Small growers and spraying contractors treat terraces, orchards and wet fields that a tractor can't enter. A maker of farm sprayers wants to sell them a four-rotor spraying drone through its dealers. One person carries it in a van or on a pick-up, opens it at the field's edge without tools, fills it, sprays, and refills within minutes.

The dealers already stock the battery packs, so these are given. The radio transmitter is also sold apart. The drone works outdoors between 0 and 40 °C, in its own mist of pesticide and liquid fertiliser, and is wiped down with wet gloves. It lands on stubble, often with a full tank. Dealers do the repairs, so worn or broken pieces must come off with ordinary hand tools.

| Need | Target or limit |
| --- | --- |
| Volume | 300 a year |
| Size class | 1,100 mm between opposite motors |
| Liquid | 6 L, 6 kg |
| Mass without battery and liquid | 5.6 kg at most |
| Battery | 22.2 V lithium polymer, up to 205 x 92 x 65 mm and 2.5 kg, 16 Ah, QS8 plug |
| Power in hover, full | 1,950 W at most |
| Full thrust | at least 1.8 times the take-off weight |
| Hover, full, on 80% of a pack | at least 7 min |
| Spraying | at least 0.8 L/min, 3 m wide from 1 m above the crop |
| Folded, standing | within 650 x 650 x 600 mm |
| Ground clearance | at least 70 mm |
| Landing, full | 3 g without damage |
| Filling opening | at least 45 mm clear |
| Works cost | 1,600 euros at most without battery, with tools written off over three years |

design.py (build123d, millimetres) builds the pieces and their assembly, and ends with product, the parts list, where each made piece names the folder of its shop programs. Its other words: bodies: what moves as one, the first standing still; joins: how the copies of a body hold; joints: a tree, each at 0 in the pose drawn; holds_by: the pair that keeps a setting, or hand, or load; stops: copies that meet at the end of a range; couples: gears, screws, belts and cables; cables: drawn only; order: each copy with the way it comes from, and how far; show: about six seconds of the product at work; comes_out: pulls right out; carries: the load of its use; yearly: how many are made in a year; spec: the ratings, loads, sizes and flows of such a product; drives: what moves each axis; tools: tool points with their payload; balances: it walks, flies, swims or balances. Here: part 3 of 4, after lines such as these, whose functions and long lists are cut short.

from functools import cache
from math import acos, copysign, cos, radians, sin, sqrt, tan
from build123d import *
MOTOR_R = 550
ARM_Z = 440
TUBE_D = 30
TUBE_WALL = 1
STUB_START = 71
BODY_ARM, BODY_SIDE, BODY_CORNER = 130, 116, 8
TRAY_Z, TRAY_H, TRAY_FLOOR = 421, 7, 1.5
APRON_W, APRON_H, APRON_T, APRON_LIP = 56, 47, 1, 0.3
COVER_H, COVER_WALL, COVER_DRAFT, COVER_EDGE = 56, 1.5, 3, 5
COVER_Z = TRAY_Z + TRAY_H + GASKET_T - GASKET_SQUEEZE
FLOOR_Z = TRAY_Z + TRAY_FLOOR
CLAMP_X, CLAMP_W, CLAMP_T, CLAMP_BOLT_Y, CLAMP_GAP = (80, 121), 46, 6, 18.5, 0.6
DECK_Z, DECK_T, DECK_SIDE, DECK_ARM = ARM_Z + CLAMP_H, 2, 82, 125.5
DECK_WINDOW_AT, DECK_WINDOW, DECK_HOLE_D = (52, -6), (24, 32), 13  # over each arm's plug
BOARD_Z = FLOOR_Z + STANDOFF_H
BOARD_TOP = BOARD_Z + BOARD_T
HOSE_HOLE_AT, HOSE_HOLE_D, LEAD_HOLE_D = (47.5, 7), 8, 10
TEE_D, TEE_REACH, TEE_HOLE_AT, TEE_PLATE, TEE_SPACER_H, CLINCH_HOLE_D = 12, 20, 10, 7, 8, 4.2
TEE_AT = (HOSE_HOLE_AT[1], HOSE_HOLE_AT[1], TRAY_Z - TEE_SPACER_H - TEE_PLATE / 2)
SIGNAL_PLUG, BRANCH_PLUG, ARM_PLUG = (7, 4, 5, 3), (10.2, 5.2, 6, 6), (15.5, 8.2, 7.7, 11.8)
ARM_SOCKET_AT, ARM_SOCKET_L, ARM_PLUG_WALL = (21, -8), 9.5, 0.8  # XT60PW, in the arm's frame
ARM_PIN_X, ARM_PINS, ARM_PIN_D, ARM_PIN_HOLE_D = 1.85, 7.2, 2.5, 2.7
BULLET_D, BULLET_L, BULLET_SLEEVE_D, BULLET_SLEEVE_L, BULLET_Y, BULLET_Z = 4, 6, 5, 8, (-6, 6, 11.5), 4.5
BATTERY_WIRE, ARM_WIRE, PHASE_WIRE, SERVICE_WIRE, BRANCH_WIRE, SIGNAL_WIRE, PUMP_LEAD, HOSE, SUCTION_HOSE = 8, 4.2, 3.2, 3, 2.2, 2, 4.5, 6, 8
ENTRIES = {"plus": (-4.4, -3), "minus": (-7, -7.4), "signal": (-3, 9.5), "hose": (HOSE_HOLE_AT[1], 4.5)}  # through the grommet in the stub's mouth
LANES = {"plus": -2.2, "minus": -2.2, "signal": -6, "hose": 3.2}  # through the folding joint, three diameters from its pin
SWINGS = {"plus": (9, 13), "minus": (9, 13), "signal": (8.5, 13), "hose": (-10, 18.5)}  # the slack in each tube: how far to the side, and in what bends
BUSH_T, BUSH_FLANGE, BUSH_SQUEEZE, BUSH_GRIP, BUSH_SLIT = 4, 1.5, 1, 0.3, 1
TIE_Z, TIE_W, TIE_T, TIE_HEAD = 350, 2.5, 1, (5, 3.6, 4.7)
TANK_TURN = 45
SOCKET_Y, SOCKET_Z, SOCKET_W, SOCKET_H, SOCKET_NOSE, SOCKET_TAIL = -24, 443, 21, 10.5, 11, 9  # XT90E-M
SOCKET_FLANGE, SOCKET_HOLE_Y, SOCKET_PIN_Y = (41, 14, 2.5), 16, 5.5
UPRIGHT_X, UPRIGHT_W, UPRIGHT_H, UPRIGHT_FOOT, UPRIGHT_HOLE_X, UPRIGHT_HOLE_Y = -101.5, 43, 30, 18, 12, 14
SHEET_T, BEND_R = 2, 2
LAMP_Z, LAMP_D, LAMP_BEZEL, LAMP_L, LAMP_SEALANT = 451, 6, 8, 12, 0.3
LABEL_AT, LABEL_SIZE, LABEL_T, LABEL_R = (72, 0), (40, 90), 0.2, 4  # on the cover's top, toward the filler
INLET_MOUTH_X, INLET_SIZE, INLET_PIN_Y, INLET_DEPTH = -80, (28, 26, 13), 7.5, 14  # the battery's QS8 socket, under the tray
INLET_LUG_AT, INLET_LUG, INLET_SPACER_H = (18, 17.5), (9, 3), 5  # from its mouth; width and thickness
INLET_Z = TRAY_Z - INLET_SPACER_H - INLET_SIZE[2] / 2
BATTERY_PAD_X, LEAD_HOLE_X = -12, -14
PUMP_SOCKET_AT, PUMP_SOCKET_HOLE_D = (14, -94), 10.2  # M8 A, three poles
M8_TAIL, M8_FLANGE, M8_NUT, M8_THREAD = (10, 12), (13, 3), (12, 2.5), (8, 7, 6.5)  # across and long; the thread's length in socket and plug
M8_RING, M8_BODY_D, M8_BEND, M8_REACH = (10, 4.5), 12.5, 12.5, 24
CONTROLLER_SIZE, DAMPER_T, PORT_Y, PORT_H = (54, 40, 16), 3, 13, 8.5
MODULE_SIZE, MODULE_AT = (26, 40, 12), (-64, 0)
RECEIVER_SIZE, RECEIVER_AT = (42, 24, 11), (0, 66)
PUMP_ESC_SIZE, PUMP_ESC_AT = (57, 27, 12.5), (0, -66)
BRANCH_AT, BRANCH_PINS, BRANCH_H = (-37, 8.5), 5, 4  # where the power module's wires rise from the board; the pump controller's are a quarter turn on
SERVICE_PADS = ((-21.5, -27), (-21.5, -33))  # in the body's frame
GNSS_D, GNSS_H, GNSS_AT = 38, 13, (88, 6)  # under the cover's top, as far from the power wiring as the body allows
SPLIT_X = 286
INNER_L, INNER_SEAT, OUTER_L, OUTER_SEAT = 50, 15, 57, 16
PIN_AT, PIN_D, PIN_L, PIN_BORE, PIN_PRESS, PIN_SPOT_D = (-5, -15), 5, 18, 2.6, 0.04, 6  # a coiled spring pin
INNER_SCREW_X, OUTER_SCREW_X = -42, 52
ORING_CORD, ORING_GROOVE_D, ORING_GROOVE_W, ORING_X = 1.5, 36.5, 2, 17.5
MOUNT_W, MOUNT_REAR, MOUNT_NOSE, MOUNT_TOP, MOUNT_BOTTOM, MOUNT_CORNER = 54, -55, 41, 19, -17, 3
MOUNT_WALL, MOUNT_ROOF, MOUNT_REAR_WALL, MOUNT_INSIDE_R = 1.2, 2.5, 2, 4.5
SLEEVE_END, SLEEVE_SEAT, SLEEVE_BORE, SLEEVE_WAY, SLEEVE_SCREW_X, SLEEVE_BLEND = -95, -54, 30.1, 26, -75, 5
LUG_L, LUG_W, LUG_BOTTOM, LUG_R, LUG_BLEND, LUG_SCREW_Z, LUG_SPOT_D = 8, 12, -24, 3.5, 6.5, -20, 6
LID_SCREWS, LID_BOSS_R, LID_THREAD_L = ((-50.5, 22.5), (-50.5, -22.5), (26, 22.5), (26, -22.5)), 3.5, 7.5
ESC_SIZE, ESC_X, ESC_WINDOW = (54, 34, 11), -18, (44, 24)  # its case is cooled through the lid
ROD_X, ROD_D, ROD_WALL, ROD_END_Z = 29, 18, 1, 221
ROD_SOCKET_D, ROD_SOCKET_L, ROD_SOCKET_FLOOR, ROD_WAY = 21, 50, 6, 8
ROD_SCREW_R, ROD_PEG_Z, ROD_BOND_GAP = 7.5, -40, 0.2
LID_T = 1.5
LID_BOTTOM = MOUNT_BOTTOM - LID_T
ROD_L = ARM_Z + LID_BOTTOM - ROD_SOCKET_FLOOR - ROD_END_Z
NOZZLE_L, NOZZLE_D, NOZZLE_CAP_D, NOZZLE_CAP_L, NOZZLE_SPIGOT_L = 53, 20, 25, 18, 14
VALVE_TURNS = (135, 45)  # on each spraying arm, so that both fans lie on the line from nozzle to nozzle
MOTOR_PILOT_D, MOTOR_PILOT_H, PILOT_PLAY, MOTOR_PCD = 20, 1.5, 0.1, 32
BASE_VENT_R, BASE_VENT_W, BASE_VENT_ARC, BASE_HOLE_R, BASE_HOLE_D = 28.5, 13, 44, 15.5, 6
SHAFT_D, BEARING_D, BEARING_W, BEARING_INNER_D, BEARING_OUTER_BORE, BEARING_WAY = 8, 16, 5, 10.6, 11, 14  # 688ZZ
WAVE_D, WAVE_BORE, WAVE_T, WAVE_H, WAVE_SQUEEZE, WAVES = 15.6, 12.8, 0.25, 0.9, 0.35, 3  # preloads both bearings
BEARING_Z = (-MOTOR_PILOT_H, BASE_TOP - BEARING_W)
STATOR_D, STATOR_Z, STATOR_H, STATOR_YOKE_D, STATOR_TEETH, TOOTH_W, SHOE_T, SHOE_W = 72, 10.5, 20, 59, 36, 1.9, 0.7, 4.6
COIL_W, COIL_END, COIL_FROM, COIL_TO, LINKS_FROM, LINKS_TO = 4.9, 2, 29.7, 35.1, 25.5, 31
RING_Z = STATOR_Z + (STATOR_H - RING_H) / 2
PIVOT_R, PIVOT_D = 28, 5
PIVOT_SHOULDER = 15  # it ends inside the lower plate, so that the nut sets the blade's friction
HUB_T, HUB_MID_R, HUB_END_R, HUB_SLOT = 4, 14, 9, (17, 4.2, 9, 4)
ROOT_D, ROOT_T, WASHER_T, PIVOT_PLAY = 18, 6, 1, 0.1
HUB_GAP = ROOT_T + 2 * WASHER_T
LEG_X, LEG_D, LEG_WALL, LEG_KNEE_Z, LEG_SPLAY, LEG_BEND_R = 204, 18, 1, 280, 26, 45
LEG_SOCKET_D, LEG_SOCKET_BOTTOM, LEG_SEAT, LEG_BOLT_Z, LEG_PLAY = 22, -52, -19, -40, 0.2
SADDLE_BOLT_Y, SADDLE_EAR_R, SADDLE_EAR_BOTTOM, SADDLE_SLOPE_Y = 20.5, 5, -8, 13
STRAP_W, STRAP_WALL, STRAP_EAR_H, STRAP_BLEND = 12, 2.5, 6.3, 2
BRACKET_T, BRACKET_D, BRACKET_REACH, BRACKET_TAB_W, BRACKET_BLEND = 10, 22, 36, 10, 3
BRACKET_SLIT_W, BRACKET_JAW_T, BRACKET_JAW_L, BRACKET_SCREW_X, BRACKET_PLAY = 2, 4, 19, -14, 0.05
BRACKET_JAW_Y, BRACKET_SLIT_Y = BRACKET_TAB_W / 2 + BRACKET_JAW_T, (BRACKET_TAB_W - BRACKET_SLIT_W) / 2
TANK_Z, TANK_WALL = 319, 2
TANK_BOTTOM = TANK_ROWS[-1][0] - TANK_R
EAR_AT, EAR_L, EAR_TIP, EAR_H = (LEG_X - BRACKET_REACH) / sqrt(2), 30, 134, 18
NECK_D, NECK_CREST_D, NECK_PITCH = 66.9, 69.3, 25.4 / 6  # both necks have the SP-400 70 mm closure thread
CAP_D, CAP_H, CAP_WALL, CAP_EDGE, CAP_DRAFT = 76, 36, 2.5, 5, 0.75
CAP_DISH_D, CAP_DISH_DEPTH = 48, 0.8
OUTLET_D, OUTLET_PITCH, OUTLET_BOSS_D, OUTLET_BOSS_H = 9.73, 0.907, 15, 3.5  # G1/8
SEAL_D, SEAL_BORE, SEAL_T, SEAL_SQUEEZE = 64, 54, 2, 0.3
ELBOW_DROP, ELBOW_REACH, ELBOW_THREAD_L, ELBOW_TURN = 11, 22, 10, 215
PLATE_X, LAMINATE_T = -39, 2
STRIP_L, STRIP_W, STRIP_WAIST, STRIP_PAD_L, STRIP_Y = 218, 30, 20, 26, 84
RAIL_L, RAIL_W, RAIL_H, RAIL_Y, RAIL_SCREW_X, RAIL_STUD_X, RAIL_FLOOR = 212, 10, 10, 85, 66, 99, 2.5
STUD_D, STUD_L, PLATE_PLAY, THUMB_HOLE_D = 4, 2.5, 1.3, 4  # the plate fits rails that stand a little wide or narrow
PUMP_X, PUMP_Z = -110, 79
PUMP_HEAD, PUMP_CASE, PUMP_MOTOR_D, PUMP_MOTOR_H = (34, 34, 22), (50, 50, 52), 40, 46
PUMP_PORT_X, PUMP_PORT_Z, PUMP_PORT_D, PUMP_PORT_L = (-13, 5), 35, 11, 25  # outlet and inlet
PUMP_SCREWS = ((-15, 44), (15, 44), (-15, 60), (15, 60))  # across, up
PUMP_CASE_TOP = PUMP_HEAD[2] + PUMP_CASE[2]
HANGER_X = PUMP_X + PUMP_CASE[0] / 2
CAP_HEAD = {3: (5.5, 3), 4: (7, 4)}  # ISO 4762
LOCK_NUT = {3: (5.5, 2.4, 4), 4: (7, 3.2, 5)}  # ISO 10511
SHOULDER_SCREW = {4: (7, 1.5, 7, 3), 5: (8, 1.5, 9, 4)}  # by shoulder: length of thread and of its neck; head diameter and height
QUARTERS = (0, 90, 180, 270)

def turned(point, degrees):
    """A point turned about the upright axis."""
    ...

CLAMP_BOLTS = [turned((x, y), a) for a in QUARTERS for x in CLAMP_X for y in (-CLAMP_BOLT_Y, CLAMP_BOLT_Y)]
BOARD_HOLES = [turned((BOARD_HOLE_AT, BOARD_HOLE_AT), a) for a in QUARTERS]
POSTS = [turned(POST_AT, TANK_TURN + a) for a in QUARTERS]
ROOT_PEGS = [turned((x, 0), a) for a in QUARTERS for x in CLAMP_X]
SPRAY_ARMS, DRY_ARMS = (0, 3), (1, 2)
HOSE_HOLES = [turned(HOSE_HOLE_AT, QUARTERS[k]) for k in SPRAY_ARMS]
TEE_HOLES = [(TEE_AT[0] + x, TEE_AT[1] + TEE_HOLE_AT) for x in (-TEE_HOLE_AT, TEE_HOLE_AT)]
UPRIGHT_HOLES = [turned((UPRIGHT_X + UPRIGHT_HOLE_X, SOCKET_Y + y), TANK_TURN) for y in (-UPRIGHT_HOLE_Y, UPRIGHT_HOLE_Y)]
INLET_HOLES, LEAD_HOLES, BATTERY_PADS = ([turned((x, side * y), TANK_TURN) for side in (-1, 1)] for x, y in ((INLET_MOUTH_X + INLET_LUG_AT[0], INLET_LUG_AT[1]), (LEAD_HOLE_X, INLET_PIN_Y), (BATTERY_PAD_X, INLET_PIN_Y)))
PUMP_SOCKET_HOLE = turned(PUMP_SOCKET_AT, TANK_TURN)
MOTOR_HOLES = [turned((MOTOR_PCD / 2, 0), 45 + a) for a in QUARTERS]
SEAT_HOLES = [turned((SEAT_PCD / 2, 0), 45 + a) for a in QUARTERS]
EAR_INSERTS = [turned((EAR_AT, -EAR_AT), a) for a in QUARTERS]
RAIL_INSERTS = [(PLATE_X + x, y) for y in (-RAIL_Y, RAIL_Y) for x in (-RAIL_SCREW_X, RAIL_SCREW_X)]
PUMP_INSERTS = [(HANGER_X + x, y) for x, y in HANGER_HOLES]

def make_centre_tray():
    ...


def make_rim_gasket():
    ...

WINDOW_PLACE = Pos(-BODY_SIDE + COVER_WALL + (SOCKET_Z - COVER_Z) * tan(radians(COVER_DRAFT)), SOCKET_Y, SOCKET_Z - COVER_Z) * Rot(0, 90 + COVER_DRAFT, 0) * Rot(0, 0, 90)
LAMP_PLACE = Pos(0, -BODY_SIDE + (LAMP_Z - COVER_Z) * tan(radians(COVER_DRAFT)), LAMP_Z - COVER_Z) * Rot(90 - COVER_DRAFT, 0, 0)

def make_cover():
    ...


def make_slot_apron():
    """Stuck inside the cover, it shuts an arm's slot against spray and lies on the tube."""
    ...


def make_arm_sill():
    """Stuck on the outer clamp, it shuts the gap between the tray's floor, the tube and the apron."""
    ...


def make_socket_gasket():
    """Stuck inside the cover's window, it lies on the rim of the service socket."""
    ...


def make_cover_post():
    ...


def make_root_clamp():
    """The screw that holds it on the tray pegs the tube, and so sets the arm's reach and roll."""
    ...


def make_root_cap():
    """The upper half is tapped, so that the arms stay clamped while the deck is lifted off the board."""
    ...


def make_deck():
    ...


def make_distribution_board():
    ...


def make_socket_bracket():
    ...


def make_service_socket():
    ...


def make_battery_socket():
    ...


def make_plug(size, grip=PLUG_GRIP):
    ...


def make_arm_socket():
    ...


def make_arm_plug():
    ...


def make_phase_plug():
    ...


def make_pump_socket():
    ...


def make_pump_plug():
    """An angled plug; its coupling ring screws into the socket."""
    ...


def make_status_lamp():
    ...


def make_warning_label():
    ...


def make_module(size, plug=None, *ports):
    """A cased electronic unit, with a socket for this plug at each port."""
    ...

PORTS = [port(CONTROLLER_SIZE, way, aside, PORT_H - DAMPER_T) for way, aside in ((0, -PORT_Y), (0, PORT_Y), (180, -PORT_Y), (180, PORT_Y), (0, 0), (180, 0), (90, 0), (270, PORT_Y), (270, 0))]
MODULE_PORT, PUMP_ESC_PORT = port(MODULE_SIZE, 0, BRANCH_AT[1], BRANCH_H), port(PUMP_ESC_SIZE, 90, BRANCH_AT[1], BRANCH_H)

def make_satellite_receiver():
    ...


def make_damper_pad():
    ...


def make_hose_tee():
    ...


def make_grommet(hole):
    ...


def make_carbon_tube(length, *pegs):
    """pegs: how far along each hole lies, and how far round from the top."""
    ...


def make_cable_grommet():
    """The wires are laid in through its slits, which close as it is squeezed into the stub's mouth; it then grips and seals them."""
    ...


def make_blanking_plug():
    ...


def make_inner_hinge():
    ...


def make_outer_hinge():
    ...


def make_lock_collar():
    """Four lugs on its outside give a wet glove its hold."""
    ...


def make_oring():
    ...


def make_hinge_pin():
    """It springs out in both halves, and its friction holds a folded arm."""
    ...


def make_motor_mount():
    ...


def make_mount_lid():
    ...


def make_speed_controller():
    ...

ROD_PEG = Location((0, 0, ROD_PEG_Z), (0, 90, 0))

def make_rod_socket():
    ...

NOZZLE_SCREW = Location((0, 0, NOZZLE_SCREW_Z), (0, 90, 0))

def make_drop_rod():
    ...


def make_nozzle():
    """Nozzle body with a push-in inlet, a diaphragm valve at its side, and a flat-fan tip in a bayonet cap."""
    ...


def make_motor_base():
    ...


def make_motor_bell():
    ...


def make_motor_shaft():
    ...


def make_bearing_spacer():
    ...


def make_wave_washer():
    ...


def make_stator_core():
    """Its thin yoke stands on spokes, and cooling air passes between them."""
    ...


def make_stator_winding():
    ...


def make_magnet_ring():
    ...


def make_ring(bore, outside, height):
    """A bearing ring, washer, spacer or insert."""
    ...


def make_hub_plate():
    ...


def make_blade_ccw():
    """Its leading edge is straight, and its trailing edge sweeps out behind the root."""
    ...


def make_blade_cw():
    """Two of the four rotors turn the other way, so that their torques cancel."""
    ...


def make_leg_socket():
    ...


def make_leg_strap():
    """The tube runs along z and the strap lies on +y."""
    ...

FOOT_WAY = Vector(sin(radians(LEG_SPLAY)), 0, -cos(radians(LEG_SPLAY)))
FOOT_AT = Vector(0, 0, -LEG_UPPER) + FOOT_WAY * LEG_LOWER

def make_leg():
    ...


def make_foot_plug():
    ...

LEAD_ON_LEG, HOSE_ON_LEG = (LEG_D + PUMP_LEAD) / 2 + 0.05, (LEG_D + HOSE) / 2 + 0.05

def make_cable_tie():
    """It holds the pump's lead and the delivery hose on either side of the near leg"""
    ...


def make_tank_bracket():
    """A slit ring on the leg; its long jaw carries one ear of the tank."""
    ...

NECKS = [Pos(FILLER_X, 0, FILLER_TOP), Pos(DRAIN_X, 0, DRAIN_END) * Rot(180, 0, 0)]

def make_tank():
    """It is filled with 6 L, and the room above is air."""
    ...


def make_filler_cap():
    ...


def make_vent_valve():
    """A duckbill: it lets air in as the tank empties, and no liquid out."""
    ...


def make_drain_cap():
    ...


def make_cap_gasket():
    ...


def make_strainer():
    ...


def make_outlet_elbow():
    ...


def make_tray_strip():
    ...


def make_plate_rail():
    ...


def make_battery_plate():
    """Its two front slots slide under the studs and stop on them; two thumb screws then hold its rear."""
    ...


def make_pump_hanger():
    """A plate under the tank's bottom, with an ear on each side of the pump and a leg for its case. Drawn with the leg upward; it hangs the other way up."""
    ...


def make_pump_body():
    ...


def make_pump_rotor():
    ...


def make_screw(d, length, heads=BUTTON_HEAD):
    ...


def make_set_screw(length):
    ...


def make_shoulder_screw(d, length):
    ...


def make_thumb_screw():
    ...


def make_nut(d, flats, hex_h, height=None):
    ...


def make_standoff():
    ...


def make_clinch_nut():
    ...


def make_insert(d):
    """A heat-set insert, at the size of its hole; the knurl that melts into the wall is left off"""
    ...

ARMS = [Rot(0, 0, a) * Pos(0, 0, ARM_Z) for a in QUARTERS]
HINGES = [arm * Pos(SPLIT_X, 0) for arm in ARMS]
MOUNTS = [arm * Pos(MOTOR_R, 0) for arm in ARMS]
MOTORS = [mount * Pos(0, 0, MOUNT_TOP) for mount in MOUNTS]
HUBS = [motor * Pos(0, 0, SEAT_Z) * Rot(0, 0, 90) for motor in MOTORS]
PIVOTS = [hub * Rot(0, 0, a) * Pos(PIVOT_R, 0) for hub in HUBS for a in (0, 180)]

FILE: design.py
LEGS = [arm * Pos(LEG_X, 0) for arm in ARMS]
BRACKETS = [leg * Pos(0, 0, TANK_Z - EAR_H - BRACKET_T - ARM_Z) for leg in LEGS]
RODS = [MOUNTS[k] * Pos(ROD_X, 0, LID_BOTTOM) * Rot(0, 0, turn) for k, turn in zip(SPRAY_ARMS, VALVE_TURNS)]
SKEW = Rot(0, 0, TANK_TURN)
TANK = SKEW * Pos(0, 0, TANK_Z)
PLATE = TANK * Pos(PLATE_X, 0, LAMINATE_T + RAIL_H)
PUMP = SKEW * Pos(PUMP_X, 0, PUMP_Z)
UPRIGHT = SKEW * Pos(UPRIGHT_X, SOCKET_Y, FLOOR_Z)
ON_DECK = SKEW * Pos(0, 0, DECK_Z + DECK_T)
FLIP = Rot(180, 0, 0)
FILLER, DRAIN = (TANK * neck * Pos(0, 0, SEAL_T - SEAL_SQUEEZE) for neck in NECKS)
ELBOW = DRAIN * Pos(0, 0, CAP_WALL - CAP_DISH_DEPTH) * Rot(0, 0, -ELBOW_TURN)
ALONG_ARM = Rot(0, 90, 0) * Rot(0, 0, 90)
BLADE_Z = HUB_T + HUB_GAP / 2
STUB_L = SPLIT_X - INNER_SEAT - STUB_START
ARM_TUBE_L = MOTOR_R + SLEEVE_SEAT - SPLIT_X - OUTER_SEAT
TUBE_BORE_R = TUBE_D / 2 - TUBE_WALL  # where the tip of each set screw ends
NOZZLES = [rod * Pos(0, 0, -ROD_SOCKET_FLOOR - ROD_L) for rod in RODS]
BUSHES = [arm * Pos(STUB_START, 0) * ALONG_ARM for arm in ARMS]
ARM_SOCKETS = [Rot(0, 0, a) * Pos(ARM_SOCKET_AT[0] + ARM_SOCKET_L, ARM_SOCKET_AT[1], BOARD_TOP + ARM_PLUG[1] / 2) for a in QUARTERS]
CONTROLLER = ON_DECK * Pos(0, 0, DAMPER_T)
GNSS_Z = COVER_Z + COVER_H - COVER_WALL - GNSS_H
PUMP_SOCKET = Pos(*PUMP_SOCKET_HOLE, TRAY_Z) * Rot(0, 0, TANK_TURN + 180) * FLIP
PUMP_PLUG = PUMP_SOCKET * Pos(0, 0, M8_FLANGE[1])
ESC_OUT = ESC_X + ESC_SIZE[0] / 2

if __name__ == "__main__":
    root_clamp, root_cap, rim_gasket, slot_apron, cover_post = make_root_clamp(), make_root_cap(), make_rim_gasket(), make_slot_apron(), make_cover_post()
    stub_pegs = [(x - STUB_START, turn) for x, turn in (*[(x, 180) for x in CLAMP_X], (LEG_X, 0), (LEG_X, 180), (SPLIT_X + INNER_SCREW_X, 0))]
    stub_tube, cable_grommet, blanking_plug, arm_sill = make_carbon_tube(STUB_L, *stub_pegs), make_cable_grommet(), make_blanking_plug(), make_arm_sill()
    arm_socket, arm_plug, phase_plug, signal_plug, branch_plug = make_arm_socket(), make_arm_plug(), make_phase_plug(), make_plug(SIGNAL_PLUG), make_plug(BRANCH_PLUG)
    arm_tube = make_carbon_tube(ARM_TUBE_L, (OUTER_SCREW_X - OUTER_SEAT, 0), (ARM_TUBE_L + SLEEVE_SCREW_X - SLEEVE_SEAT, -90))
    inner_hinge, outer_hinge, lock_collar, oring, hinge_pin = make_inner_hinge(), make_outer_hinge(), make_lock_collar(), make_oring(), make_hinge_pin()
    motor_mount, mount_lid, speed_controller = make_motor_mount(), make_mount_lid(), make_speed_controller()
    motor_base, motor_bell, motor_shaft, bearing_spacer = make_motor_base(), make_motor_bell(), make_motor_shaft(), make_bearing_spacer()
    stator_core, stator_winding, magnet_ring, wave_washer = make_stator_core(), make_stator_winding(), make_magnet_ring(), make_wave_washer()
    inner_ring, outer_ring = make_ring(SHAFT_D, BEARING_INNER_D, BEARING_W), make_ring(BEARING_OUTER_BORE, BEARING_D, BEARING_W)
    hub_plate, blade_ccw, blade_cw = make_hub_plate(), make_blade_ccw(), make_blade_cw()
    hub_spacer, blade_washer, shaft_washer = make_ring(3.2, 6, HUB_GAP), make_ring(5.3, 10, WASHER_T), make_ring(5.3, 10, 1)
    leg_socket, leg_strap, leg, foot_plug, tank_bracket = make_leg_socket(), make_leg_strap(), make_leg(), make_foot_plug(), make_tank_bracket()
    rod_socket, drop_rod, nozzle = make_rod_socket(), make_drop_rod(), make_nozzle()
    tray_strip, plate_rail, cap_gasket = make_tray_strip(), make_plate_rail(), make_cap_gasket()
    hose_grommet, lead_grommet, tee_spacer, inlet_spacer = make_grommet(HOSE_HOLE_D), make_grommet(LEAD_HOLE_D), make_ring(3.2, 6, TEE_SPACER_H), make_ring(3.2, 6, INLET_SPACER_H)
    m3x4, m3x5, m3x6, m3x8, m3x12, m3x20, m3x25 = (make_screw(3, length) for length in (4, 5, 6, 8, 12, 20, 25))
    m4x8, m4x10, m5x8, m5x16 = make_screw(4, 8), make_screw(4, 10), make_screw(5, 8), make_screw(5, 16)
    cap_m3x12, cap_m3x45, cap_m4x10 = make_screw(3, 12, CAP_HEAD), make_screw(3, 45, CAP_HEAD), make_screw(4, 10, CAP_HEAD)
    m3_nut, m4_nut, standoff = make_nut(3, *LOCK_NUT[3]), make_nut(4, *LOCK_NUT[4]), make_standoff()
    m3_insert, m4_insert, m5_insert = make_insert(3), make_insert(4), make_insert(5)
    set_screw, stop_screw, thumb_screw, clinch_nut, leg_nut = make_set_screw(3), make_set_screw(4), make_thumb_screw(), make_clinch_nut(), make_nut(3, *LOCK_NUT[3][:2])
    pivot_screw, plate_stud = make_shoulder_screw(PIVOT_D, PIVOT_SHOULDER), make_shoulder_screw(STUD_D, STUD_L)

    assembly = Compound(children=[
        Pos(0, 0, TRAY_Z) * make_centre_tray(),  # Centre tray-1
        *[Rot(0, 0, a) * Pos(0, 0, TRAY_Z + TRAY_H) * rim_gasket for a in QUARTERS],  # Rim gasket
        SKEW * Pos(0, 0, COVER_Z) * make_cover(),  # Cover-1
        SKEW * Pos(0, 0, COVER_Z) * LAMP_PLACE * Pos(0, 0, LAMP_SEALANT) * make_status_lamp(),  # Status lamp-1
        SKEW * Pos(*LABEL_AT, COVER_Z + COVER_H) * make_warning_label(),  # Warning label-1
        SKEW * Pos(0, 0, COVER_Z) * WINDOW_PLACE * make_socket_gasket(),  # Socket gasket-1
        *[Rot(0, 0, a) * Pos(BODY_ARM - COVER_WALL, 0, COVER_Z) * Rot(0, -COVER_DRAFT, 0) * Pos(-APRON_T, 0) * ALONG_ARM * slot_apron for a in QUARTERS],  # Slot apron
        *[Pos(x, y, FLOOR_Z) * cover_post for x, y in POSTS],  # Cover post
        *[Pos(x, y, FLOOR_Z) * FLIP * m3_insert for x, y in POSTS],  # Post insert
        *[Pos(x, y, TRAY_Z) * FLIP * thumb_screw for x, y in POSTS],  # Cover screw
        *[arm * FLIP * Pos(x, 0) * ALONG_ARM * root_clamp for arm in ARMS for x in CLAMP_X],  # Root clamp
        *[Pos(x, y, TRAY_Z) * FLIP * m3x5 for x, y in ROOT_PEGS],  # Root peg
        *[arm * Pos(CLAMP_X[1] + CLAMP_T / 2, 0) * ALONG_ARM * arm_sill for arm in ARMS],  # Arm sill
        *[arm * Pos(x, 0) * ALONG_ARM * root_cap for arm in ARMS for x in CLAMP_X],  # Root cap
        Pos(0, 0, DECK_Z) * make_deck(),  # Deck-1
        *[Pos(x, y, TRAY_Z) * FLIP * cap_m3x45 for x, y in CLAMP_BOLTS],  # Root bolt
        *[Pos(x, y, DECK_Z + DECK_T) * m3_nut for x, y in CLAMP_BOLTS],  # Root nut
        Pos(0, 0, BOARD_Z) * make_distribution_board(),  # Distribution board-1
        *[Pos(x, y, FLOOR_Z) * standoff for x, y in BOARD_HOLES],  # Board standoff
        *[place * m3x5 for z, way in ((TRAY_Z, FLIP), (BOARD_TOP, Rot())) for place in [Pos(x, y, z) * way for x, y in BOARD_HOLES]],  # Board screw
        *[place * arm_socket for place in ARM_SOCKETS],  # Arm socket
        *[place * arm_plug for place in ARM_SOCKETS],  # Arm plug
        SKEW * Pos(INLET_MOUTH_X, 0, INLET_Z) * make_battery_socket(),  # Battery socket-1
        *[Pos(x, y, TRAY_Z - INLET_SPACER_H) * inlet_spacer for x, y in INLET_HOLES],  # Inlet spacer
        *[Pos(x, y, TRAY_Z - INLET_SPACER_H - INLET_LUG[1]) * FLIP * m3x12 for x, y in INLET_HOLES],  # Inlet bolt
        *[Pos(x, y, FLOOR_Z) * clinch_nut for x, y in INLET_HOLES],  # Inlet nut
        UPRIGHT * make_socket_bracket(),  # Socket bracket-1
        UPRIGHT * Pos(SHEET_T, 0, SOCKET_Z - FLOOR_Z) * make_service_socket(),  # Service socket-1
        *[UPRIGHT * Pos(0, y, SOCKET_Z - FLOOR_Z) * Rot(0, -90, 0) * m3x5 for y in (-SOCKET_HOLE_Y, SOCKET_HOLE_Y)],  # Socket screw
        *[Pos(x, y, TRAY_Z) * FLIP * m3x8 for x, y in UPRIGHT_HOLES],  # Bracket bolt
        *[Pos(x, y, FLOOR_Z + SHEET_T) * m3_nut for x, y in UPRIGHT_HOLES],  # Bracket nut
        ON_DECK * make_damper_pad(),  # Damper pad-1
        CONTROLLER * make_module(CONTROLLER_SIZE, SIGNAL_PLUG, *PORTS),  # Flight controller-1
        *[CONTROLLER * place * signal_plug for place in PORTS],  # Signal plug
        ON_DECK * Pos(*MODULE_AT) * make_module(MODULE_SIZE, BRANCH_PLUG, MODULE_PORT),  # Power module-1
        ON_DECK * Pos(*RECEIVER_AT) * make_module(RECEIVER_SIZE),  # Radio receiver-1
        ON_DECK * Pos(*PUMP_ESC_AT) * make_module(PUMP_ESC_SIZE, BRANCH_PLUG, PUMP_ESC_PORT),  # Pump controller-1
        *[ON_DECK * Pos(*at) * place * branch_plug for at, place in ((MODULE_AT, MODULE_PORT), (PUMP_ESC_AT, PUMP_ESC_PORT))],  # Branch plug
        SKEW * Pos(*GNSS_AT, GNSS_Z) * make_satellite_receiver(),  # Satellite receiver-1
        *[Pos(x, y, TRAY_Z) * hose_grommet for x, y in HOSE_HOLES],  # Hose grommet
        *[Pos(x, y, TRAY_Z) * lead_grommet for x, y in LEAD_HOLES],  # Lead grommet
        PUMP_SOCKET * make_pump_socket(),  # Pump socket-1
        Pos(*PUMP_SOCKET_HOLE, FLOOR_Z) * make_nut(M8_TAIL[0], *M8_NUT),  # Pump socket nut-1
        PUMP_PLUG * make_pump_plug(),  # Pump plug-1
        Pos(*TEE_AT) * make_hose_tee(),  # Hose tee-1
        *[Pos(x, y, TRAY_Z - TEE_SPACER_H) * tee_spacer for x, y in TEE_HOLES],  # Tee spacer
        *[Pos(x, y, TRAY_Z - TEE_SPACER_H - TEE_PLATE) * FLIP * m3x20 for x, y in TEE_HOLES],  # Tee bolt
        *[Pos(x, y, FLOOR_Z) * clinch_nut for x, y in TEE_HOLES],  # Tee nut
        *[arm * Pos(STUB_START, 0) * stub_tube for arm in ARMS],  # Stub tube
        *[place * cable_grommet for place in BUSHES],  # Cable grommet
        *[BUSHES[k] * Pos(*ENTRIES["hose"], -BUSH_FLANGE) * blanking_plug for k in DRY_ARMS],  # Blanking plug
        *[hinge * inner_hinge for hinge in HINGES],  # Inner hinge
        *[hinge * outer_hinge for hinge in HINGES],  # Outer hinge
        *[hinge * Pos(*PIN_AT, -PIN_L / 2) * hinge_pin for hinge in HINGES],  # Hinge pin
        *[hinge * lock_collar for hinge in HINGES],  # Lock collar
        *[hinge * Pos(ORING_X, 0) * Rot(0, 90, 0) * oring for hinge in HINGES],  # Collar O-ring
        *[hinge * Pos(INNER_SCREW_X, 0, TUBE_BORE_R + 3) * set_screw for hinge in HINGES],  # Hinge set screw
        *[hinge * Pos(OUTER_SCREW_X, 0, TUBE_BORE_R + 4) * stop_screw for hinge in HINGES],  # Collar stop screw
        *[hinge * Pos(OUTER_SEAT, 0) * arm_tube for hinge in HINGES],  # Arm tube
        *[mount * motor_mount for mount in MOUNTS],  # Motor mount
        *[mount * Pos(SLEEVE_END + LUG_L / 2, LUG_W / 2, LUG_SCREW_Z) * Rot(-90, 0, 0) * cap_m3x12 for mount in MOUNTS],  # Mount pinch screw
        *[mount * Pos(SLEEVE_SCREW_X, TUBE_BORE_R + 3) * Rot(-90, 0, 0) * set_screw for mount in MOUNTS],  # Mount set screw
        *[mount * Pos(0, 0, LID_BOTTOM) * mount_lid for mount in MOUNTS],  # Mount lid
        *[mount * Pos(x, y, LID_BOTTOM) * FLIP * m3x8 for mount in MOUNTS for x, y in LID_SCREWS],  # Lid screw
        *[mount * Pos(ESC_X, 0, MOUNT_BOTTOM) * speed_controller for mount in MOUNTS],  # Speed controller
        *[mount * Pos(ESC_OUT, y, MOUNT_BOTTOM + BULLET_Z) * phase_plug for mount in MOUNTS for y in BULLET_Y],  # Phase plug
        *[motor * motor_base for motor in MOTORS],  # Motor base
        *[motor * Pos(x, y, -MOUNT_ROOF) * FLIP * m4x10 for motor in MOTORS for x, y in MOTOR_HOLES],  # Motor screw
        *[motor * Pos(0, 0, STATOR_Z) * stator_core for motor in MOTORS],  # Stator core
        *[motor * Pos(0, 0, STATOR_Z) * stator_winding for motor in MOTORS],  # Stator winding
        *[motor * Pos(0, 0, z) * outer_ring for motor in MOTORS for z in BEARING_Z],  # Bearing outer ring
        *[motor * Pos(0, 0, z) * inner_ring for motor in MOTORS for z in BEARING_Z],  # Bearing inner ring
        *[motor * Pos(0, 0, BEARING_Z[0] + BEARING_W) * bearing_spacer for motor in MOTORS],  # Bearing spacer
        *[motor * Pos(0, 0, BEARING_Z[1] - WAVE_H - WAVE_SQUEEZE / 2) * wave_washer for motor in MOTORS],  # Wave washer
        *[motor * motor_bell for motor in MOTORS],  # Motor bell
        *[motor * Pos(0, 0, RING_Z) * magnet_ring for motor in MOTORS],  # Magnet ring
        *[motor * motor_shaft for motor in MOTORS],  # Motor shaft
        *[motor * Pos(0, 0, -MOTOR_PILOT_H - 1) * shaft_washer for motor in MOTORS],  # Shaft washer
        *[motor * Pos(0, 0, -MOTOR_PILOT_H - 1) * FLIP * m5x8 for motor in MOTORS],  # Shaft screw
        *[hub * Pos(0, 0, z) * hub_plate for hub in HUBS for z in (0, HUB_T + HUB_GAP)],  # Hub plate
        *[hub * Pos(x, y, HUB_T) * hub_spacer for hub in HUBS for x, y in SEAT_HOLES],  # Hub spacer
        *[hub * Pos(x, y, 2 * HUB_T + HUB_GAP) * m3x25 for hub in HUBS for x, y in SEAT_HOLES],  # Hub screw
        *[PIVOTS[k] * Pos(0, 0, BLADE_Z) * blade_cw for k in (0, 1, 4, 5)],  # Blade CW
        *[PIVOTS[k] * Pos(0, 0, BLADE_Z) * blade_ccw for k in (2, 3, 6, 7)],  # Blade CCW
        *[pivot * Pos(0, 0, z) * blade_washer for pivot in PIVOTS for z in (HUB_T, HUB_T + HUB_GAP - WASHER_T)],  # Blade washer
        *[pivot * Pos(0, 0, 2 * HUB_T + HUB_GAP - PIVOT_SHOULDER) * pivot_screw for pivot in PIVOTS],  # Pivot screw
        *[pivot * FLIP * m4_nut for pivot in PIVOTS],  # Pivot nut
        *[rod * rod_socket for rod in RODS],  # Rod socket
        *[rod * Pos(x, 0, LID_T) * m3x6 for rod in RODS for x in (-ROD_SCREW_R, ROD_SCREW_R)],  # Rod screw
        *[rod * ROD_PEG * Pos(0, 0, ROD_D / 2 - ROD_WALL + 3) * set_screw for rod in RODS],  # Rod peg
        *[place * drop_rod for place in NOZZLES],  # Drop rod
        *[place * nozzle for place in NOZZLES],  # Nozzle
        *[place * NOZZLE_SCREW * Pos(0, 0, ROD_D / 2) * m3x4 for place in NOZZLES],  # Nozzle screw
        *[place * leg_socket for place in LEGS],  # Leg socket
        *[place * ALONG_ARM * leg_strap for place in LEGS],  # Leg strap
        *[place * Pos(0, y, STRAP_EAR_H) * cap_m3x12 for place in LEGS for y in (-SADDLE_BOLT_Y, SADDLE_BOLT_Y)],  # Strap screw
        *[place * way * Pos(0, 0, TUBE_BORE_R + 4) * stop_screw for place in LEGS for way in (Rot(), FLIP)],  # Leg peg
        *[place * Pos(0, 0, LEG_SEAT) * leg for place in LEGS],  # Leg
        *[place * Pos(0, LEG_SOCKET_D / 2, LEG_BOLT_Z) * Rot(-90, 0, 0) * m3x25 for place in LEGS],  # Leg bolt
        *[place * Pos(0, -LEG_SOCKET_D / 2, LEG_BOLT_Z) * Rot(90, 0, 0) * leg_nut for place in LEGS],  # Leg nut
        *[place * Pos(0, 0, LEG_SEAT) * Pos(FOOT_AT) * Rot(0, 180 - LEG_SPLAY, 0) * foot_plug for place in LEGS],  # Foot plug
        Pos(0, -LEG_X, TIE_Z) * make_cable_tie(),  # Cable tie-1
        *[place * tank_bracket for place in BRACKETS],  # Tank bracket
        *[place * Pos(BRACKET_SCREW_X, BRACKET_JAW_Y, BRACKET_T / 2) * Rot(-90, 0, 0) * cap_m3x12 for place in BRACKETS],  # Bracket pinch screw
        *[place * Pos(-BRACKET_REACH, 0) * FLIP * m5x16 for place in BRACKETS],  # Tank screw
        TANK * make_tank(),  # Tank-1
        *[TANK * Pos(x, y, -EAR_H) * FLIP * m5_insert for x, y in EAR_INSERTS],  # Ear insert
        *[TANK * Pos(x, y) * m4_insert for x, y in RAIL_INSERTS],  # Rail insert
        *[TANK * Pos(x, y, TANK_BOTTOM) * FLIP * m4_insert for x, y in PUMP_INSERTS],  # Pump insert
        FILLER * make_filler_cap(),  # Filler cap-1
        FILLER * make_vent_valve(),  # Vent valve-1
        DRAIN * make_drain_cap(),  # Drain cap-1
        *[cap * Pos(0, 0, -SEAL_T) * cap_gasket for cap in (FILLER, DRAIN)],  # Cap gasket
        DRAIN * FLIP * Pos(0, 0, OUTLET_BOSS_H) * make_strainer(),  # Strainer-1
        ELBOW * make_outlet_elbow(),  # Outlet elbow-1
        *[TANK * Pos(PLATE_X, 0) * Rot(0, 0, a) * Pos(0, -STRIP_Y) * tray_strip for a in (0, 180)],  # Tray strip
        *[TANK * Pos(PLATE_X, y, LAMINATE_T) * plate_rail for y in (-RAIL_Y, RAIL_Y)],  # Plate rail
        *[TANK * Pos(x, y, LAMINATE_T + RAIL_FLOOR) * cap_m4x10 for x, y in RAIL_INSERTS],  # Rail screw
        PLATE * make_battery_plate(),  # Battery plate-1
        *[PLATE * Pos(RAIL_STUD_X, y) * plate_stud for y in (-RAIL_Y, RAIL_Y)],  # Plate stud
        *[PLATE * Pos(-RAIL_STUD_X, y, LAMINATE_T) * thumb_screw for y in (-RAIL_Y, RAIL_Y)],  # Thumb screw
        TANK * Pos(HANGER_X, 0, TANK_BOTTOM) * FLIP * make_pump_hanger(),  # Pump hanger-1
        *[TANK * Pos(x, y, TANK_BOTTOM - SHEET_T) * FLIP * m4x8 for x, y in PUMP_INSERTS],  # Hanger screw
        PUMP * make_pump_body(),  # Pump body-1
        PUMP * make_pump_rotor(),  # Pump rotor-1
        *[PUMP * Pos(HANGER_X - PUMP_X + SHEET_T, y, z) * Rot(0, 90, 0) * m3x8 for y, z in PUMP_SCREWS],  # Pump screw
    ])


# Cables and hoses


def run(body, place, points, radius):
    """Points of a cable that follows straight lines, with a bend of this radius at each corner."""
    points = [Vector(p) for p in points]
    way = [(points[0], (points[1] - points[0]).normalized())]
    for before, corner, after in zip(points, points[1:], points[2:]):
        into, out = (corner - before).normalized(), (after - corner).normalized()
        half = acos(into.dot(out)) / 2
        centre = corner + (out - into).normalized() * (radius / cos(half))
        way += [(corner - into * radius * tan(half), into), (centre + (corner - centre).normalized() * radius, (into + out).normalized()), (corner + out * radius * tan(half), out)]
    way.append((points[-1], (points[-1] - points[-2]).normalized()))
    way = [step for step, last in zip(way, [None, *way]) if last is None or (step[0] - last[0]).length > 0.5]
    return placed(body, place, way)


def placed(body, place, way):
    turn = Location((0, 0, 0), place.orientation)
    return [[body, [round(v, 2) for v in (place * Pos(at)).position], [round(v, 4) for v in (turn * Pos(heading)).position]] for at, heading in way]


def cable(d, finish, *runs):
    return {"d": d, "finish": finish, "through": [point for part in runs for point in part]}


RED, BLACK, CLEAR = "#b02018 plastic", "black rubber", "clear"
HERE = Location()
PORT_Z, BRANCH_Z = DECK_Z + DECK_T + PORT_H, DECK_Z + DECK_T + BRANCH_H
ESC_IN, ESC_Z = MOTOR_R + ESC_X - ESC_SIZE[0] / 2, MOUNT_BOTTOM + 7.5

SLACK_X, JOINT_REACH, SLACK_SWINGS = STUB_START + 2 * BUSH_T, 18, 4
HOSE_LEAN, LEAD_SAG = 2, 9.5  # room for the bends of the hoses and the battery leads on their way up through the tray


def slack(body, place, lane, x, start, end):
    """In each tube a cable lies in waves, in a layer of its own; they draw out as the arm folds, or as the mount's lid is lowered."""
    (swing, radius), z = SWINGS[lane], ENTRIES[lane][1]
    crests, way = [start, *[swing * (-1) ** n for n in range(SLACK_SWINGS)], end], []
    for before, after in zip(crests, crests[1:]):
        turn = acos(1 - abs(after - before) / (2 * radius))
        way += [((x + radius * sin(turn), (before + after) / 2, z), (cos(turn), copysign(sin(turn), after - before), 0)), ((x + 2 * radius * sin(turn), after, z), (1, 0, 0))]
        x += 2 * radius * sin(turn)
    return placed(body, place, way)


def through_arm(k, lane, inboard, outboard, radius):
    """From the body through the grommet, the stub, the folding joint and the arm."""
    (entry, z), y, arm = ENTRIES[lane], LANES[lane], f"arm {k + 1}"
    return [*run("frame", ARMS[k], [*inboard, (SLACK_X, entry, z)], radius), *slack("frame", ARMS[k], lane, SLACK_X, entry, y),
            *placed("frame", ARMS[k], [((SPLIT_X - JOINT_REACH, y, z), (1, 0, 0))]), *placed(arm, ARMS[k], [((SPLIT_X + JOINT_REACH, y, z), (1, 0, 0))]),
            *slack(arm, ARMS[k], lane, SPLIT_X + JOINT_REACH, y, outboard[0][1]), *run(arm, ARMS[k], outboard, radius)]


def arm_supply(k, side):
    lane, finish = ("plus", RED) if side > 0 else ("minus", BLACK)
    x, y, z = ARM_SOCKET_AT[0] + ARM_SOCKET_L + sum(ARM_PLUG[2:]), ARM_SOCKET_AT[1] + side * ARM_PINS / 2, BOARD_TOP + ARM_PLUG[1] / 2 - ARM_Z
    inboard, layer = [(x, y, z), (x + 4.5, y, z), (x + 15, *ENTRIES[lane])], ENTRIES[lane][1]
    outboard = [(ESC_IN - 60, side * 4, layer), (ESC_IN - 50, side * 4, layer), (ESC_IN - 20, side * 4, ESC_Z), (ESC_IN, side * 4, ESC_Z)]
    return cable(ARM_WIRE, finish, through_arm(k, lane, inboard, outboard, 13))


def from_port(n, ahead=0):
    """A point straight out of the flight controller's plug."""
    return (CONTROLLER * PORTS[n] * Pos(SIGNAL_PLUG[3] + ahead, 0)).position


def throttle_lead(k):
    port, bend = ((ARMS[k].inverse() * Pos(from_port(k, ahead))).position for ahead in (0, 7))
    (y, z), x = ENTRIES["signal"], DECK_WINDOW_AT[0] + 5
    outboard = [(ESC_IN - 60, 8, z), (ESC_IN - 42, 8, z), (ESC_IN - 18, 8, ESC_Z + 1.5), (ESC_IN, 8, ESC_Z + 1.5)]
    return cable(SIGNAL_WIRE, "white plastic", through_arm(k, "signal", [port, bend, (x, y, port.Z), (x, y, z)], outboard, 6.2))


def phase_wire(k, y):
    """It doubles back over the speed controller, so that the lid can be lowered 35 mm to reach the plugs."""
    radius, x, z = 9.8, ESC_OUT + BULLET_SLEEVE_L, MOUNT_BOTTOM + BULLET_Z
    loop = [(x, y, z), (x + radius, y, z), (x + radius, y, z + 2 * radius), (-BASE_VENT_R + 2, y, z + 2 * radius), (-BASE_VENT_R + 2, y, MOUNT_TOP + STATOR_Z - COIL_END - 0.5)]
    return cable(PHASE_WIRE, BLACK, run(f"arm {k + 1}", MOUNTS[k], loop, radius))


def spray_hose(k):
    (x, y), z, tee_z, rod_x = HOSE_HOLE_AT, ENTRIES["hose"][1], TEE_AT[2] - ARM_Z, MOTOR_R + ROD_X
    inboard = [(turned(TEE_AT, -QUARTERS[k])[0] + TEE_REACH, y, tee_z), (x, y, tee_z), (x + HOSE_LEAN, y, z)]
    outboard = [(ESC_IN - 30, 0, z), (rod_x, 0, z), (rod_x, 0, ROD_END_Z + NOZZLE_SPIGOT_L - ARM_Z)]
    return cable(HOSE, CLEAR, through_arm(k, "hose", inboard, outboard, 18.5))


def skew(*points):
    return [turned(p, TANK_TURN) for p in points]


def battery_lead(side):
    x, y = INLET_MOUTH_X + INLET_SIZE[0], side * INLET_PIN_Y
    points = [(x, y, INLET_Z), (x + 4, y, INLET_Z), (BATTERY_PAD_X - 1, y, INLET_Z - LEAD_SAG), (BATTERY_PAD_X, y, BOARD_Z)]
    return cable(BATTERY_WIRE, RED if side > 0 else BLACK, run("frame", SKEW, points, 3 * BATTERY_WIRE))


def service_lead(side):
    x, y = UPRIGHT_X + SHEET_T + SOCKET_TAIL, SOCKET_Y + side * SOCKET_PIN_Y
    pad = SERVICE_PADS[side < 0]
    return cable(SERVICE_WIRE, RED if side > 0 else BLACK, run("frame", HERE, [*skew((x, y, SOCKET_Z), (x + 12, y, SOCKET_Z)), (*pad, SOCKET_Z), (*pad, BOARD_TOP)], 9.3))


def branch(turn, face, side):
    """From the board, up through the deck, to a module's plug; face: how far out the module's side lies."""
    x, y = BRANCH_AT[0], BRANCH_AT[1] + side * BRANCH_PINS / 2
    return cable(BRANCH_WIRE, RED if side < 0 else BLACK, run("frame", SKEW * Rot(0, 0, turn), [(x, y, BOARD_TOP), (x, y, BRANCH_Z), (face + BRANCH_PLUG[3], y, BRANCH_Z)], 6.8))


def deck_lead(n, ahead, *points):
    """From a port of the flight controller, straight ahead and then by these points."""
    return cable(SIGNAL_WIRE, "dark grey plastic", run("frame", HERE, [from_port(n), from_port(n, ahead), *skew(*points)], 6.2))


PUMP_PORT_Y, PUMP_PORT_AT = -PUMP_CASE[1] / 2 - PUMP_PORT_L, PUMP_Z + PUMP_PORT_Z
UNDER_STUB_Z, OVER_LEADS_X, OVER_LEADS_Z = TRAY_Z - 13, -40, TRAY_Z - 5
ELBOW_END, ELBOW_AHEAD = ((ELBOW * Pos(reach, 0, ELBOW_DROP)).position for reach in (ELBOW_REACH, ELBOW_REACH + 30))
PLUG_END, PLUG_AHEAD = ((PUMP_PLUG * Pos(reach, 0, M8_BEND)).position for reach in (M8_REACH, M8_REACH + 55))
OUTLET_X, INLET_X = (PUMP_X + x for x in PUMP_PORT_X)
PUMP_LEAD_X, PUMP_LEAD_Z = OUTLET_X, PUMP_Z + PUMP_CASE_TOP - 12
MODULE_FACE, PUMP_ESC_FACE = MODULE_AT[0] + MODULE_SIZE[0] / 2, PUMP_ESC_AT[1] + PUMP_ESC_SIZE[1] / 2
LOOP_Z = GNSS_Z + GNSS_H / 2
PORT_END, PORT_SIDE = (size / 2 + SIGNAL_PLUG[3] for size in CONTROLLER_SIZE[:2])


def down_the_leg(x):
    """Along the near leg under the tie, then clear of the tank's bracket."""
    return [(x, -LEG_X, TIE_Z + 22), (x, -LEG_X, TIE_Z - 12), (1.4 * x, -LEG_X - 10, LEG_KNEE_Z - 10)]


# Supply: one 6S lithium polymer pack of 12 to 22 Ah with its balance lead, anti-spark plug and straps, sold apart; the wiring ends at its socket.
# Take-off mass 14.9 kg: 6.4 kg empty, 6 kg of liquid and a pack of 2.5 kg.
# Battery rail, 22.2 V, 88 A in hover, 243 A for a few seconds: QS8 socket (110 A, 300 A peak), two 6 AWG leads, distribution board. It has no fuse yet:
#   the plus lead needs one that carries the peak but opens on a dead short. Each speed controller limits its own current and heat, and the flight controller lands on a low pack.
# Each rotor motor, 21 A in hover (2,390 rpm, 1.49 N m), 57 A at 7.7 kgf (3,450 rpm, 3.1 N m): XT60 plug on the board (30 A, 60 A peak), two 12 AWG
#   wires to its speed controller, three bullet plugs and 14 AWG phase wires on to the winding, and a throttle lead from the flight controller.
#   The speed controller is set to the winding's 70 A, which is 3.1 N m, and draws the plug's 60 A at most. The motors are sensorless and have no brake.
# Pump motor, 22.2 V, 2 A: 5 A fuse on the board, two 20 AWG wires, XT30 plug, pump controller with its throttle lead, M8 socket and plug, three-core lead.
# 5 V rail, 3 A: 2 A fuse on the board, two 20 AWG wires, XT30 plug, power module, flight controller; from there to the radio receiver,
#   the satellite receiver with its compass, and the status lamp. The last two have a loop of lead, for lifting the cover.
# Service socket, 22.2 V: 10 A fuse on the board, two 16 AWG wires; it takes a bench supply, or feeds a lamp or a spreader.
# Stop: the pilot disarms by radio, loss of the link lands the craft, and pulling the battery plug cuts every drive.
# Each arm's leads belong to its speed controller, and are fed in from the mount, plugs first. A braided sleeve covers them in the folding joint
# Liquid, 0.7 to 1.2 L/min at 1 to 3 bar: strainer, outlet elbow, 8 mm hose, pump, 6 mm hose up the near leg, tee,
#   one unbroken 6 mm hose inside each spraying arm, anti-drip valve, tip
CABLES = [
    *[lead(side) for lead in (battery_lead, service_lead) for side in (1, -1)],
    *[arm_supply(k, side) for k in range(4) for side in (1, -1)],
    *[throttle_lead(k) for k in range(4)],
    *[phase_wire(k, y) for k in range(4) for y in BULLET_Y],
    *[branch(turn, face, side) for turn, face in ((0, MODULE_FACE), (90, PUMP_ESC_FACE)) for side in (1, -1)],
    deck_lead(4, 17, (PORT_END + 17, -36, LOOP_Z), (PORT_END + 31, -36, LOOP_Z), (PORT_END + 31, GNSS_AT[1], LOOP_Z), (GNSS_AT[0] - GNSS_D / 2, GNSS_AT[1], LOOP_Z)),
    deck_lead(5, -MODULE_FACE - PORT_END),
    deck_lead(6, RECEIVER_AT[1] - RECEIVER_SIZE[1] / 2 - PORT_SIDE),
    deck_lead(7, -PUMP_ESC_FACE - PORT_SIDE),
    deck_lead(8, 6, (0, -40, LOOP_Z), (0, -60, LOOP_Z), (-36, -60, LOOP_Z), (-36, -76, LOOP_Z), (0, -76, LOOP_Z), (0, -90, LOOP_Z), (0, -90, LAMP_Z - 1.3), (0, -BODY_SIDE + LAMP_L + 0.8, LAMP_Z - 0.6)),
    cable(PUMP_LEAD, BLACK, run("frame", SKEW, [(PUMP_SOCKET_AT[0], PUMP_ESC_FACE - PUMP_ESC_SIZE[1], PORT_Z - 1), (*PUMP_SOCKET_AT, PORT_Z - 1), (*PUMP_SOCKET_AT, TRAY_Z + M8_TAIL[1])], 13.8)),
    cable(PUMP_LEAD, BLACK, run("frame", HERE, [PLUG_END, PLUG_AHEAD, (14, -150, PLUG_END.Z), *down_the_leg(LEAD_ON_LEG),
                                                *skew((PUMP_LEAD_X + 8, -80, PUMP_LEAD_Z), (PUMP_LEAD_X, -50, PUMP_LEAD_Z), (PUMP_LEAD_X, -PUMP_CASE[1] / 2, PUMP_LEAD_Z))], 13.8)),
    cable(SUCTION_HOSE, CLEAR, run("frame", HERE, [ELBOW_END, ELBOW_AHEAD, *skew((-50, -80, PUMP_PORT_AT - 6), (INLET_X, -80, PUMP_PORT_AT), (INLET_X, PUMP_PORT_Y, PUMP_PORT_AT))], 25)),
    cable(HOSE, CLEAR, run("frame", HERE, [*skew((OUTLET_X, PUMP_PORT_Y, PUMP_PORT_AT), (OUTLET_X, -85, PUMP_PORT_AT)), *down_the_leg(-HOSE_ON_LEG)[::-1], (-14, -140, UNDER_STUB_Z), (-27, -90, UNDER_STUB_Z),
                                           *skew((OVER_LEADS_X, -26, OVER_LEADS_Z), (OVER_LEADS_X, 16, OVER_LEADS_Z)), (-26, *TEE_AT[1:]), (TEE_AT[0] - TEE_REACH, *TEE_AT[1:])], 20)),
    *[spray_hose(k) for k in SPRAY_ARMS],
]

# The product


def copies(name, count, group=0):
    """The names of one group of copies, so many to a group."""
    return [f"{name}-{group * count + n + 1}" for n in range(count)]


def each(k, *names):
    return [f"{name}-{k + 1}" for name in names]


def put(names, way=None, travel=20, **more):
    step = {"put": [names] if isinstance(names, str) else names, **more}
    return {**step, "from": [round(v, 4) for v in way], "travel": travel} if way else step


def group(name, *steps):
    return {"group": name, "steps": [step for step in steps if step]}


def spot(place):
    return [round(v, 3) for v in place.position]


def thread(male, d, pitch, start, end):
    return {"male": male, "d": d, "pitch": pitch, "from": list(start), "to": list(end)}


def shoulder_thread(d, pitch):
    length, neck = SHOULDER_SCREW[d][:2]
    return thread(True, d - 1, pitch, (0, 0, -neck), (0, 0, -length))


ABOVE, BELOW = (0, 0, 1), (0, 0, -1)
OUT, LEFT, IN, RIGHT = ([turned((1, 0, 0), a + more) for a in QUARTERS] for more in QUARTERS)
AHEAD, ASTERN = turned((1, 0, 0), TANK_TURN), turned((-1, 0, 0), TANK_TURN)
BLADES = [*copies("Blade CW", 2), *copies("Blade CCW", 2), *copies("Blade CW", 2, 1), *copies("Blade CCW", 2, 1)]


def build_arm(k):
    n = k + 1
    return [
        group(f"collar {n}", put(f"Lock collar-{n}"), put(f"Collar O-ring-{n}", OUT[k], 10)),
        group(f"folding arm {n}", put(f"Inner hinge-{n}"), put(f"Outer hinge-{n}", OUT[k], 15), put(f"Hinge pin-{n}", ABOVE, 35), put(f"@collar {n}", OUT[k], 72),
              put(f"Stub tube-{n}", IN[k], 40), put(f"Arm tube-{n}", OUT[k], 45), put(each(k, "Hinge set screw", "Collar stop screw"), ABOVE, 8)),
        *[step for m in (2 * k + 1, 2 * k + 2) for step in (put(f"Root clamp-{m}", ABOVE, 20), put(f"Root peg-{m}", BELOW, 10))], put(f"Arm sill-{n}", ABOVE, 20),
        put(f"@folding arm {n}", ABOVE, 50),
        *[step for m in (2 * k, 2 * k + 1) for step in (put(f"Root cap-{m + 1}", ABOVE, 20), put(copies("Root bolt", 2, m), BELOW, 50))],
    ]


def build_drive(k):
    """The lid is offered up while its leads are drawn in through the arm, and is shut after the motor's wires are plugged in.
    The hose is pushed out of the rod's end and into the nozzle, which then takes it back up."""
    n, rod = k + 1, SPRAY_ARMS.index(k) + 1 if k in SPRAY_ARMS else 0
    lower, upper = ([f"Bearing outer ring-{2 * k + m}", f"Bearing inner ring-{2 * k + m}"] for m in (1, 2))
    valve = turned(OUT[k], VALVE_TURNS[rod - 1])
    drop_rod = [put(f"Rod socket-{rod}", BELOW, 10), put(copies("Rod screw", 2, rod - 1), ABOVE, 10), put(f"Drop rod-{rod}", BELOW, 50), put(f"Rod peg-{rod}", valve, 8)] if rod else []
    nozzle = [put(f"Nozzle-{rod}", BELOW, 20), put(f"Nozzle screw-{rod}", valve, 8)] if rod else []
    blank = [] if rod else [put(f"Blanking plug-{DRY_ARMS.index(k) + 1}", IN[k], 10)]
    return [
        group(f"bell {n}", put(f"Motor bell-{n}"), put(f"Magnet ring-{n}", BELOW, 22), put(f"Motor shaft-{n}", ABOVE, 55)),
        group(f"motor {n}", put(f"Motor base-{n}"), put(lower, BELOW, 8), put(each(k, "Bearing spacer", "Wave washer"), ABOVE, 35), put(upper, ABOVE, 8), put(each(k, "Stator core", "Stator winding"), ABOVE, 25),
              put(f"@bell {n}", ABOVE, 40), put(f"Shaft washer-{n}", BELOW, 5), put(f"Shaft screw-{n}", BELOW, 12)),
        group(f"drive {n}", put(f"Motor mount-{n}"), put(f"@motor {n}", ABOVE, 12), put(copies("Motor screw", 4, k), BELOW, 50)),
        put(f"@drive {n}", OUT[k], 45), put(each(k, "Mount pinch screw", "Mount set screw"), LEFT[k], 15),
        group(f"lid {n}", put(f"Mount lid-{n}"), put(f"Speed controller-{n}", ABOVE, 10), *drop_rod, put(copies("Phase plug", 3, k), OUT[k], 8)),
        put(f"@lid {n}", BELOW, 20), put(copies("Lid screw", 4, k), BELOW, 10), *nozzle,
        put(f"Cable grommet-{n}", IN[k], 8), *blank, put(f"Arm plug-{n}", OUT[k], 9),
    ]


def build_propeller(k):
    n, washers = k + 1, copies("Blade washer", 4, k)
    return [
        group(f"propeller {n}", put(f"Hub plate-{2 * k + 1}"), put(washers[::2], ABOVE, 5), put(BLADES[2 * k:2 * k + 2], ABOVE, 10), put(washers[1::2] + copies("Hub spacer", 4, k), ABOVE, 10),
              put(f"Hub plate-{2 * k + 2}", ABOVE, 10), put(copies("Pivot screw", 2, k), ABOVE, 26), put(copies("Pivot nut", 2, k), BELOW, 10)),
        put(f"@propeller {n}", ABOVE, 15), put(copies("Hub screw", 4, k), ABOVE, 28),
    ]


def facing(place):
    """The way that a place's x looks."""
    return tuple(place.x_axis.direction)


ORDER = [
    put("Centre tray-1"), put([*copies("Tee nut", 2), *copies("Inlet nut", 2)], ABOVE, 10), put([*copies("Hose grommet", 2), *copies("Lead grommet", 2)], ABOVE, 10), put(copies("Rim gasket", 4), ABOVE, 5),
    put(copies("Tee spacer", 2), BELOW, 10), put("Hose tee-1", BELOW, 10), put(copies("Tee bolt", 2), BELOW, 28),
    put(copies("Inlet spacer", 2), BELOW, 10), put("Battery socket-1", BELOW, 10), put(copies("Inlet bolt", 2), BELOW, 20),
    put("Pump socket-1", BELOW, 15), put("Pump socket nut-1", ABOVE, 15),
    group("board", put("Distribution board-1"), put(copies("Arm socket", 4), ABOVE, 5)),
    put(copies("Board standoff", 4), ABOVE, 10), put(copies("Board screw", 4), BELOW, 10), put("@board", ABOVE, 10), put(copies("Board screw", 4, 1), ABOVE, 10),
    group("socket", put("Socket bracket-1"), put("Service socket-1", AHEAD, 35), put(copies("Socket screw", 2), ASTERN, 15)),
    put("@socket", ABOVE, 10), put(copies("Bracket bolt", 2), BELOW, 12), put(copies("Bracket nut", 2), ABOVE, 5),
    *[step for k in range(4) for step in (*build_arm(k), *build_drive(k))],
    put("Deck-1", ABOVE, 20), put(copies("Root nut", 16), ABOVE, 10),
    put("Damper pad-1", ABOVE, 10), put(each(0, "Flight controller", "Power module", "Radio receiver", "Pump controller"), ABOVE, 20),
    *[put(f"Signal plug-{n + 1}", facing(SKEW * place), 6) for n, place in enumerate(PORTS)],
    *[put(f"Branch plug-{n + 1}", facing(SKEW * place), 7) for n, place in enumerate((MODULE_PORT, PUMP_ESC_PORT))],
    # The posts are screwed to the tray first, and the cover is cemented on them where they stand. It comes off with them, by four thumb screws.
    *[step for n in range(1, 5) for step in (group(f"post {n}", put(f"Cover post-{n}"), put(f"Post insert-{n}", BELOW, 8)), put(f"@post {n}", ABOVE, 10), put(f"Cover screw-{n}", BELOW, 10))],
    group("cover", put("Cover-1"), *[put(f"Slot apron-{k + 1}", IN[k], 5) for k in range(4)], put("Socket gasket-1", AHEAD, 5), put("Warning label-1", ABOVE, 10), put("Satellite receiver-1", BELOW, 60),
          put("Status lamp-1", spot(SKEW * Rot(90 - COVER_DRAFT, 0, 0) * Pos(0, 0, 1)), 15)),
    put("@cover", ABOVE, 65),
    *[step for k in range(4) for step in (
        group(f"saddle {k + 1}", put(f"Leg socket-{k + 1}"), put(f"Leg peg-{2 * k + 2}", BELOW, 40)), group(f"strap {k + 1}", put(f"Leg strap-{k + 1}"), put(f"Leg peg-{2 * k + 1}", ABOVE, 8)),
        put(f"@strap {k + 1}", ABOVE, 20), put(f"@saddle {k + 1}", BELOW, 20), put(copies("Strap screw", 2, k), ABOVE, 15))],
    group("drain", put("Drain cap-1"), put("Cap gasket-2", ABOVE, 35), put("Outlet elbow-1", BELOW, 15), put("Strainer-1", ABOVE, 35)),
    group("filler", put("Filler cap-1"), put("Cap gasket-1", BELOW, 35), put("Vent valve-1", ABOVE, 12)),
    group("pump", put("Pump hanger-1"), put(each(0, "Pump body", "Pump rotor"), ASTERN, 10), put(copies("Pump screw", 4), AHEAD, 12)),
    group("undercarriage", put("Tank-1"), put(copies("Rail insert", 4), ABOVE, 10), put([*copies("Ear insert", 4), *copies("Pump insert", 4)], BELOW, 12),
          put(copies("Tray strip", 2), ABOVE, 10), put(copies("Plate rail", 2), ABOVE, 10), put(copies("Rail screw", 4), ABOVE, 20), put(copies("Plate stud", 2), ABOVE, 10),
          put("Battery plate-1", path=[[round(18 * v, 3) for v in ASTERN], [0, 0, 20]]), put(copies("Thumb screw", 2), ABOVE, 12),
          put("@pump", BELOW, 55), put(copies("Hanger screw", 4), BELOW, 10),
          put("@drain", BELOW, 35, lead=NECK_PITCH, at=spot(DRAIN)), put("@filler", ABOVE, 35, lead=NECK_PITCH, at=spot(FILLER)),
          put(copies("Tank bracket", 4), BELOW, 10), put(copies("Tank screw", 4), BELOW, 20), put(copies("Leg", 4), BELOW, 135),
          *[put(f"Bracket pinch screw-{k + 1}", LEFT[k], 15) for k in range(4)], *[put(f"Foot plug-{k + 1}", turned(tuple(FOOT_WAY), QUARTERS[k]), 15) for k in range(4)]),
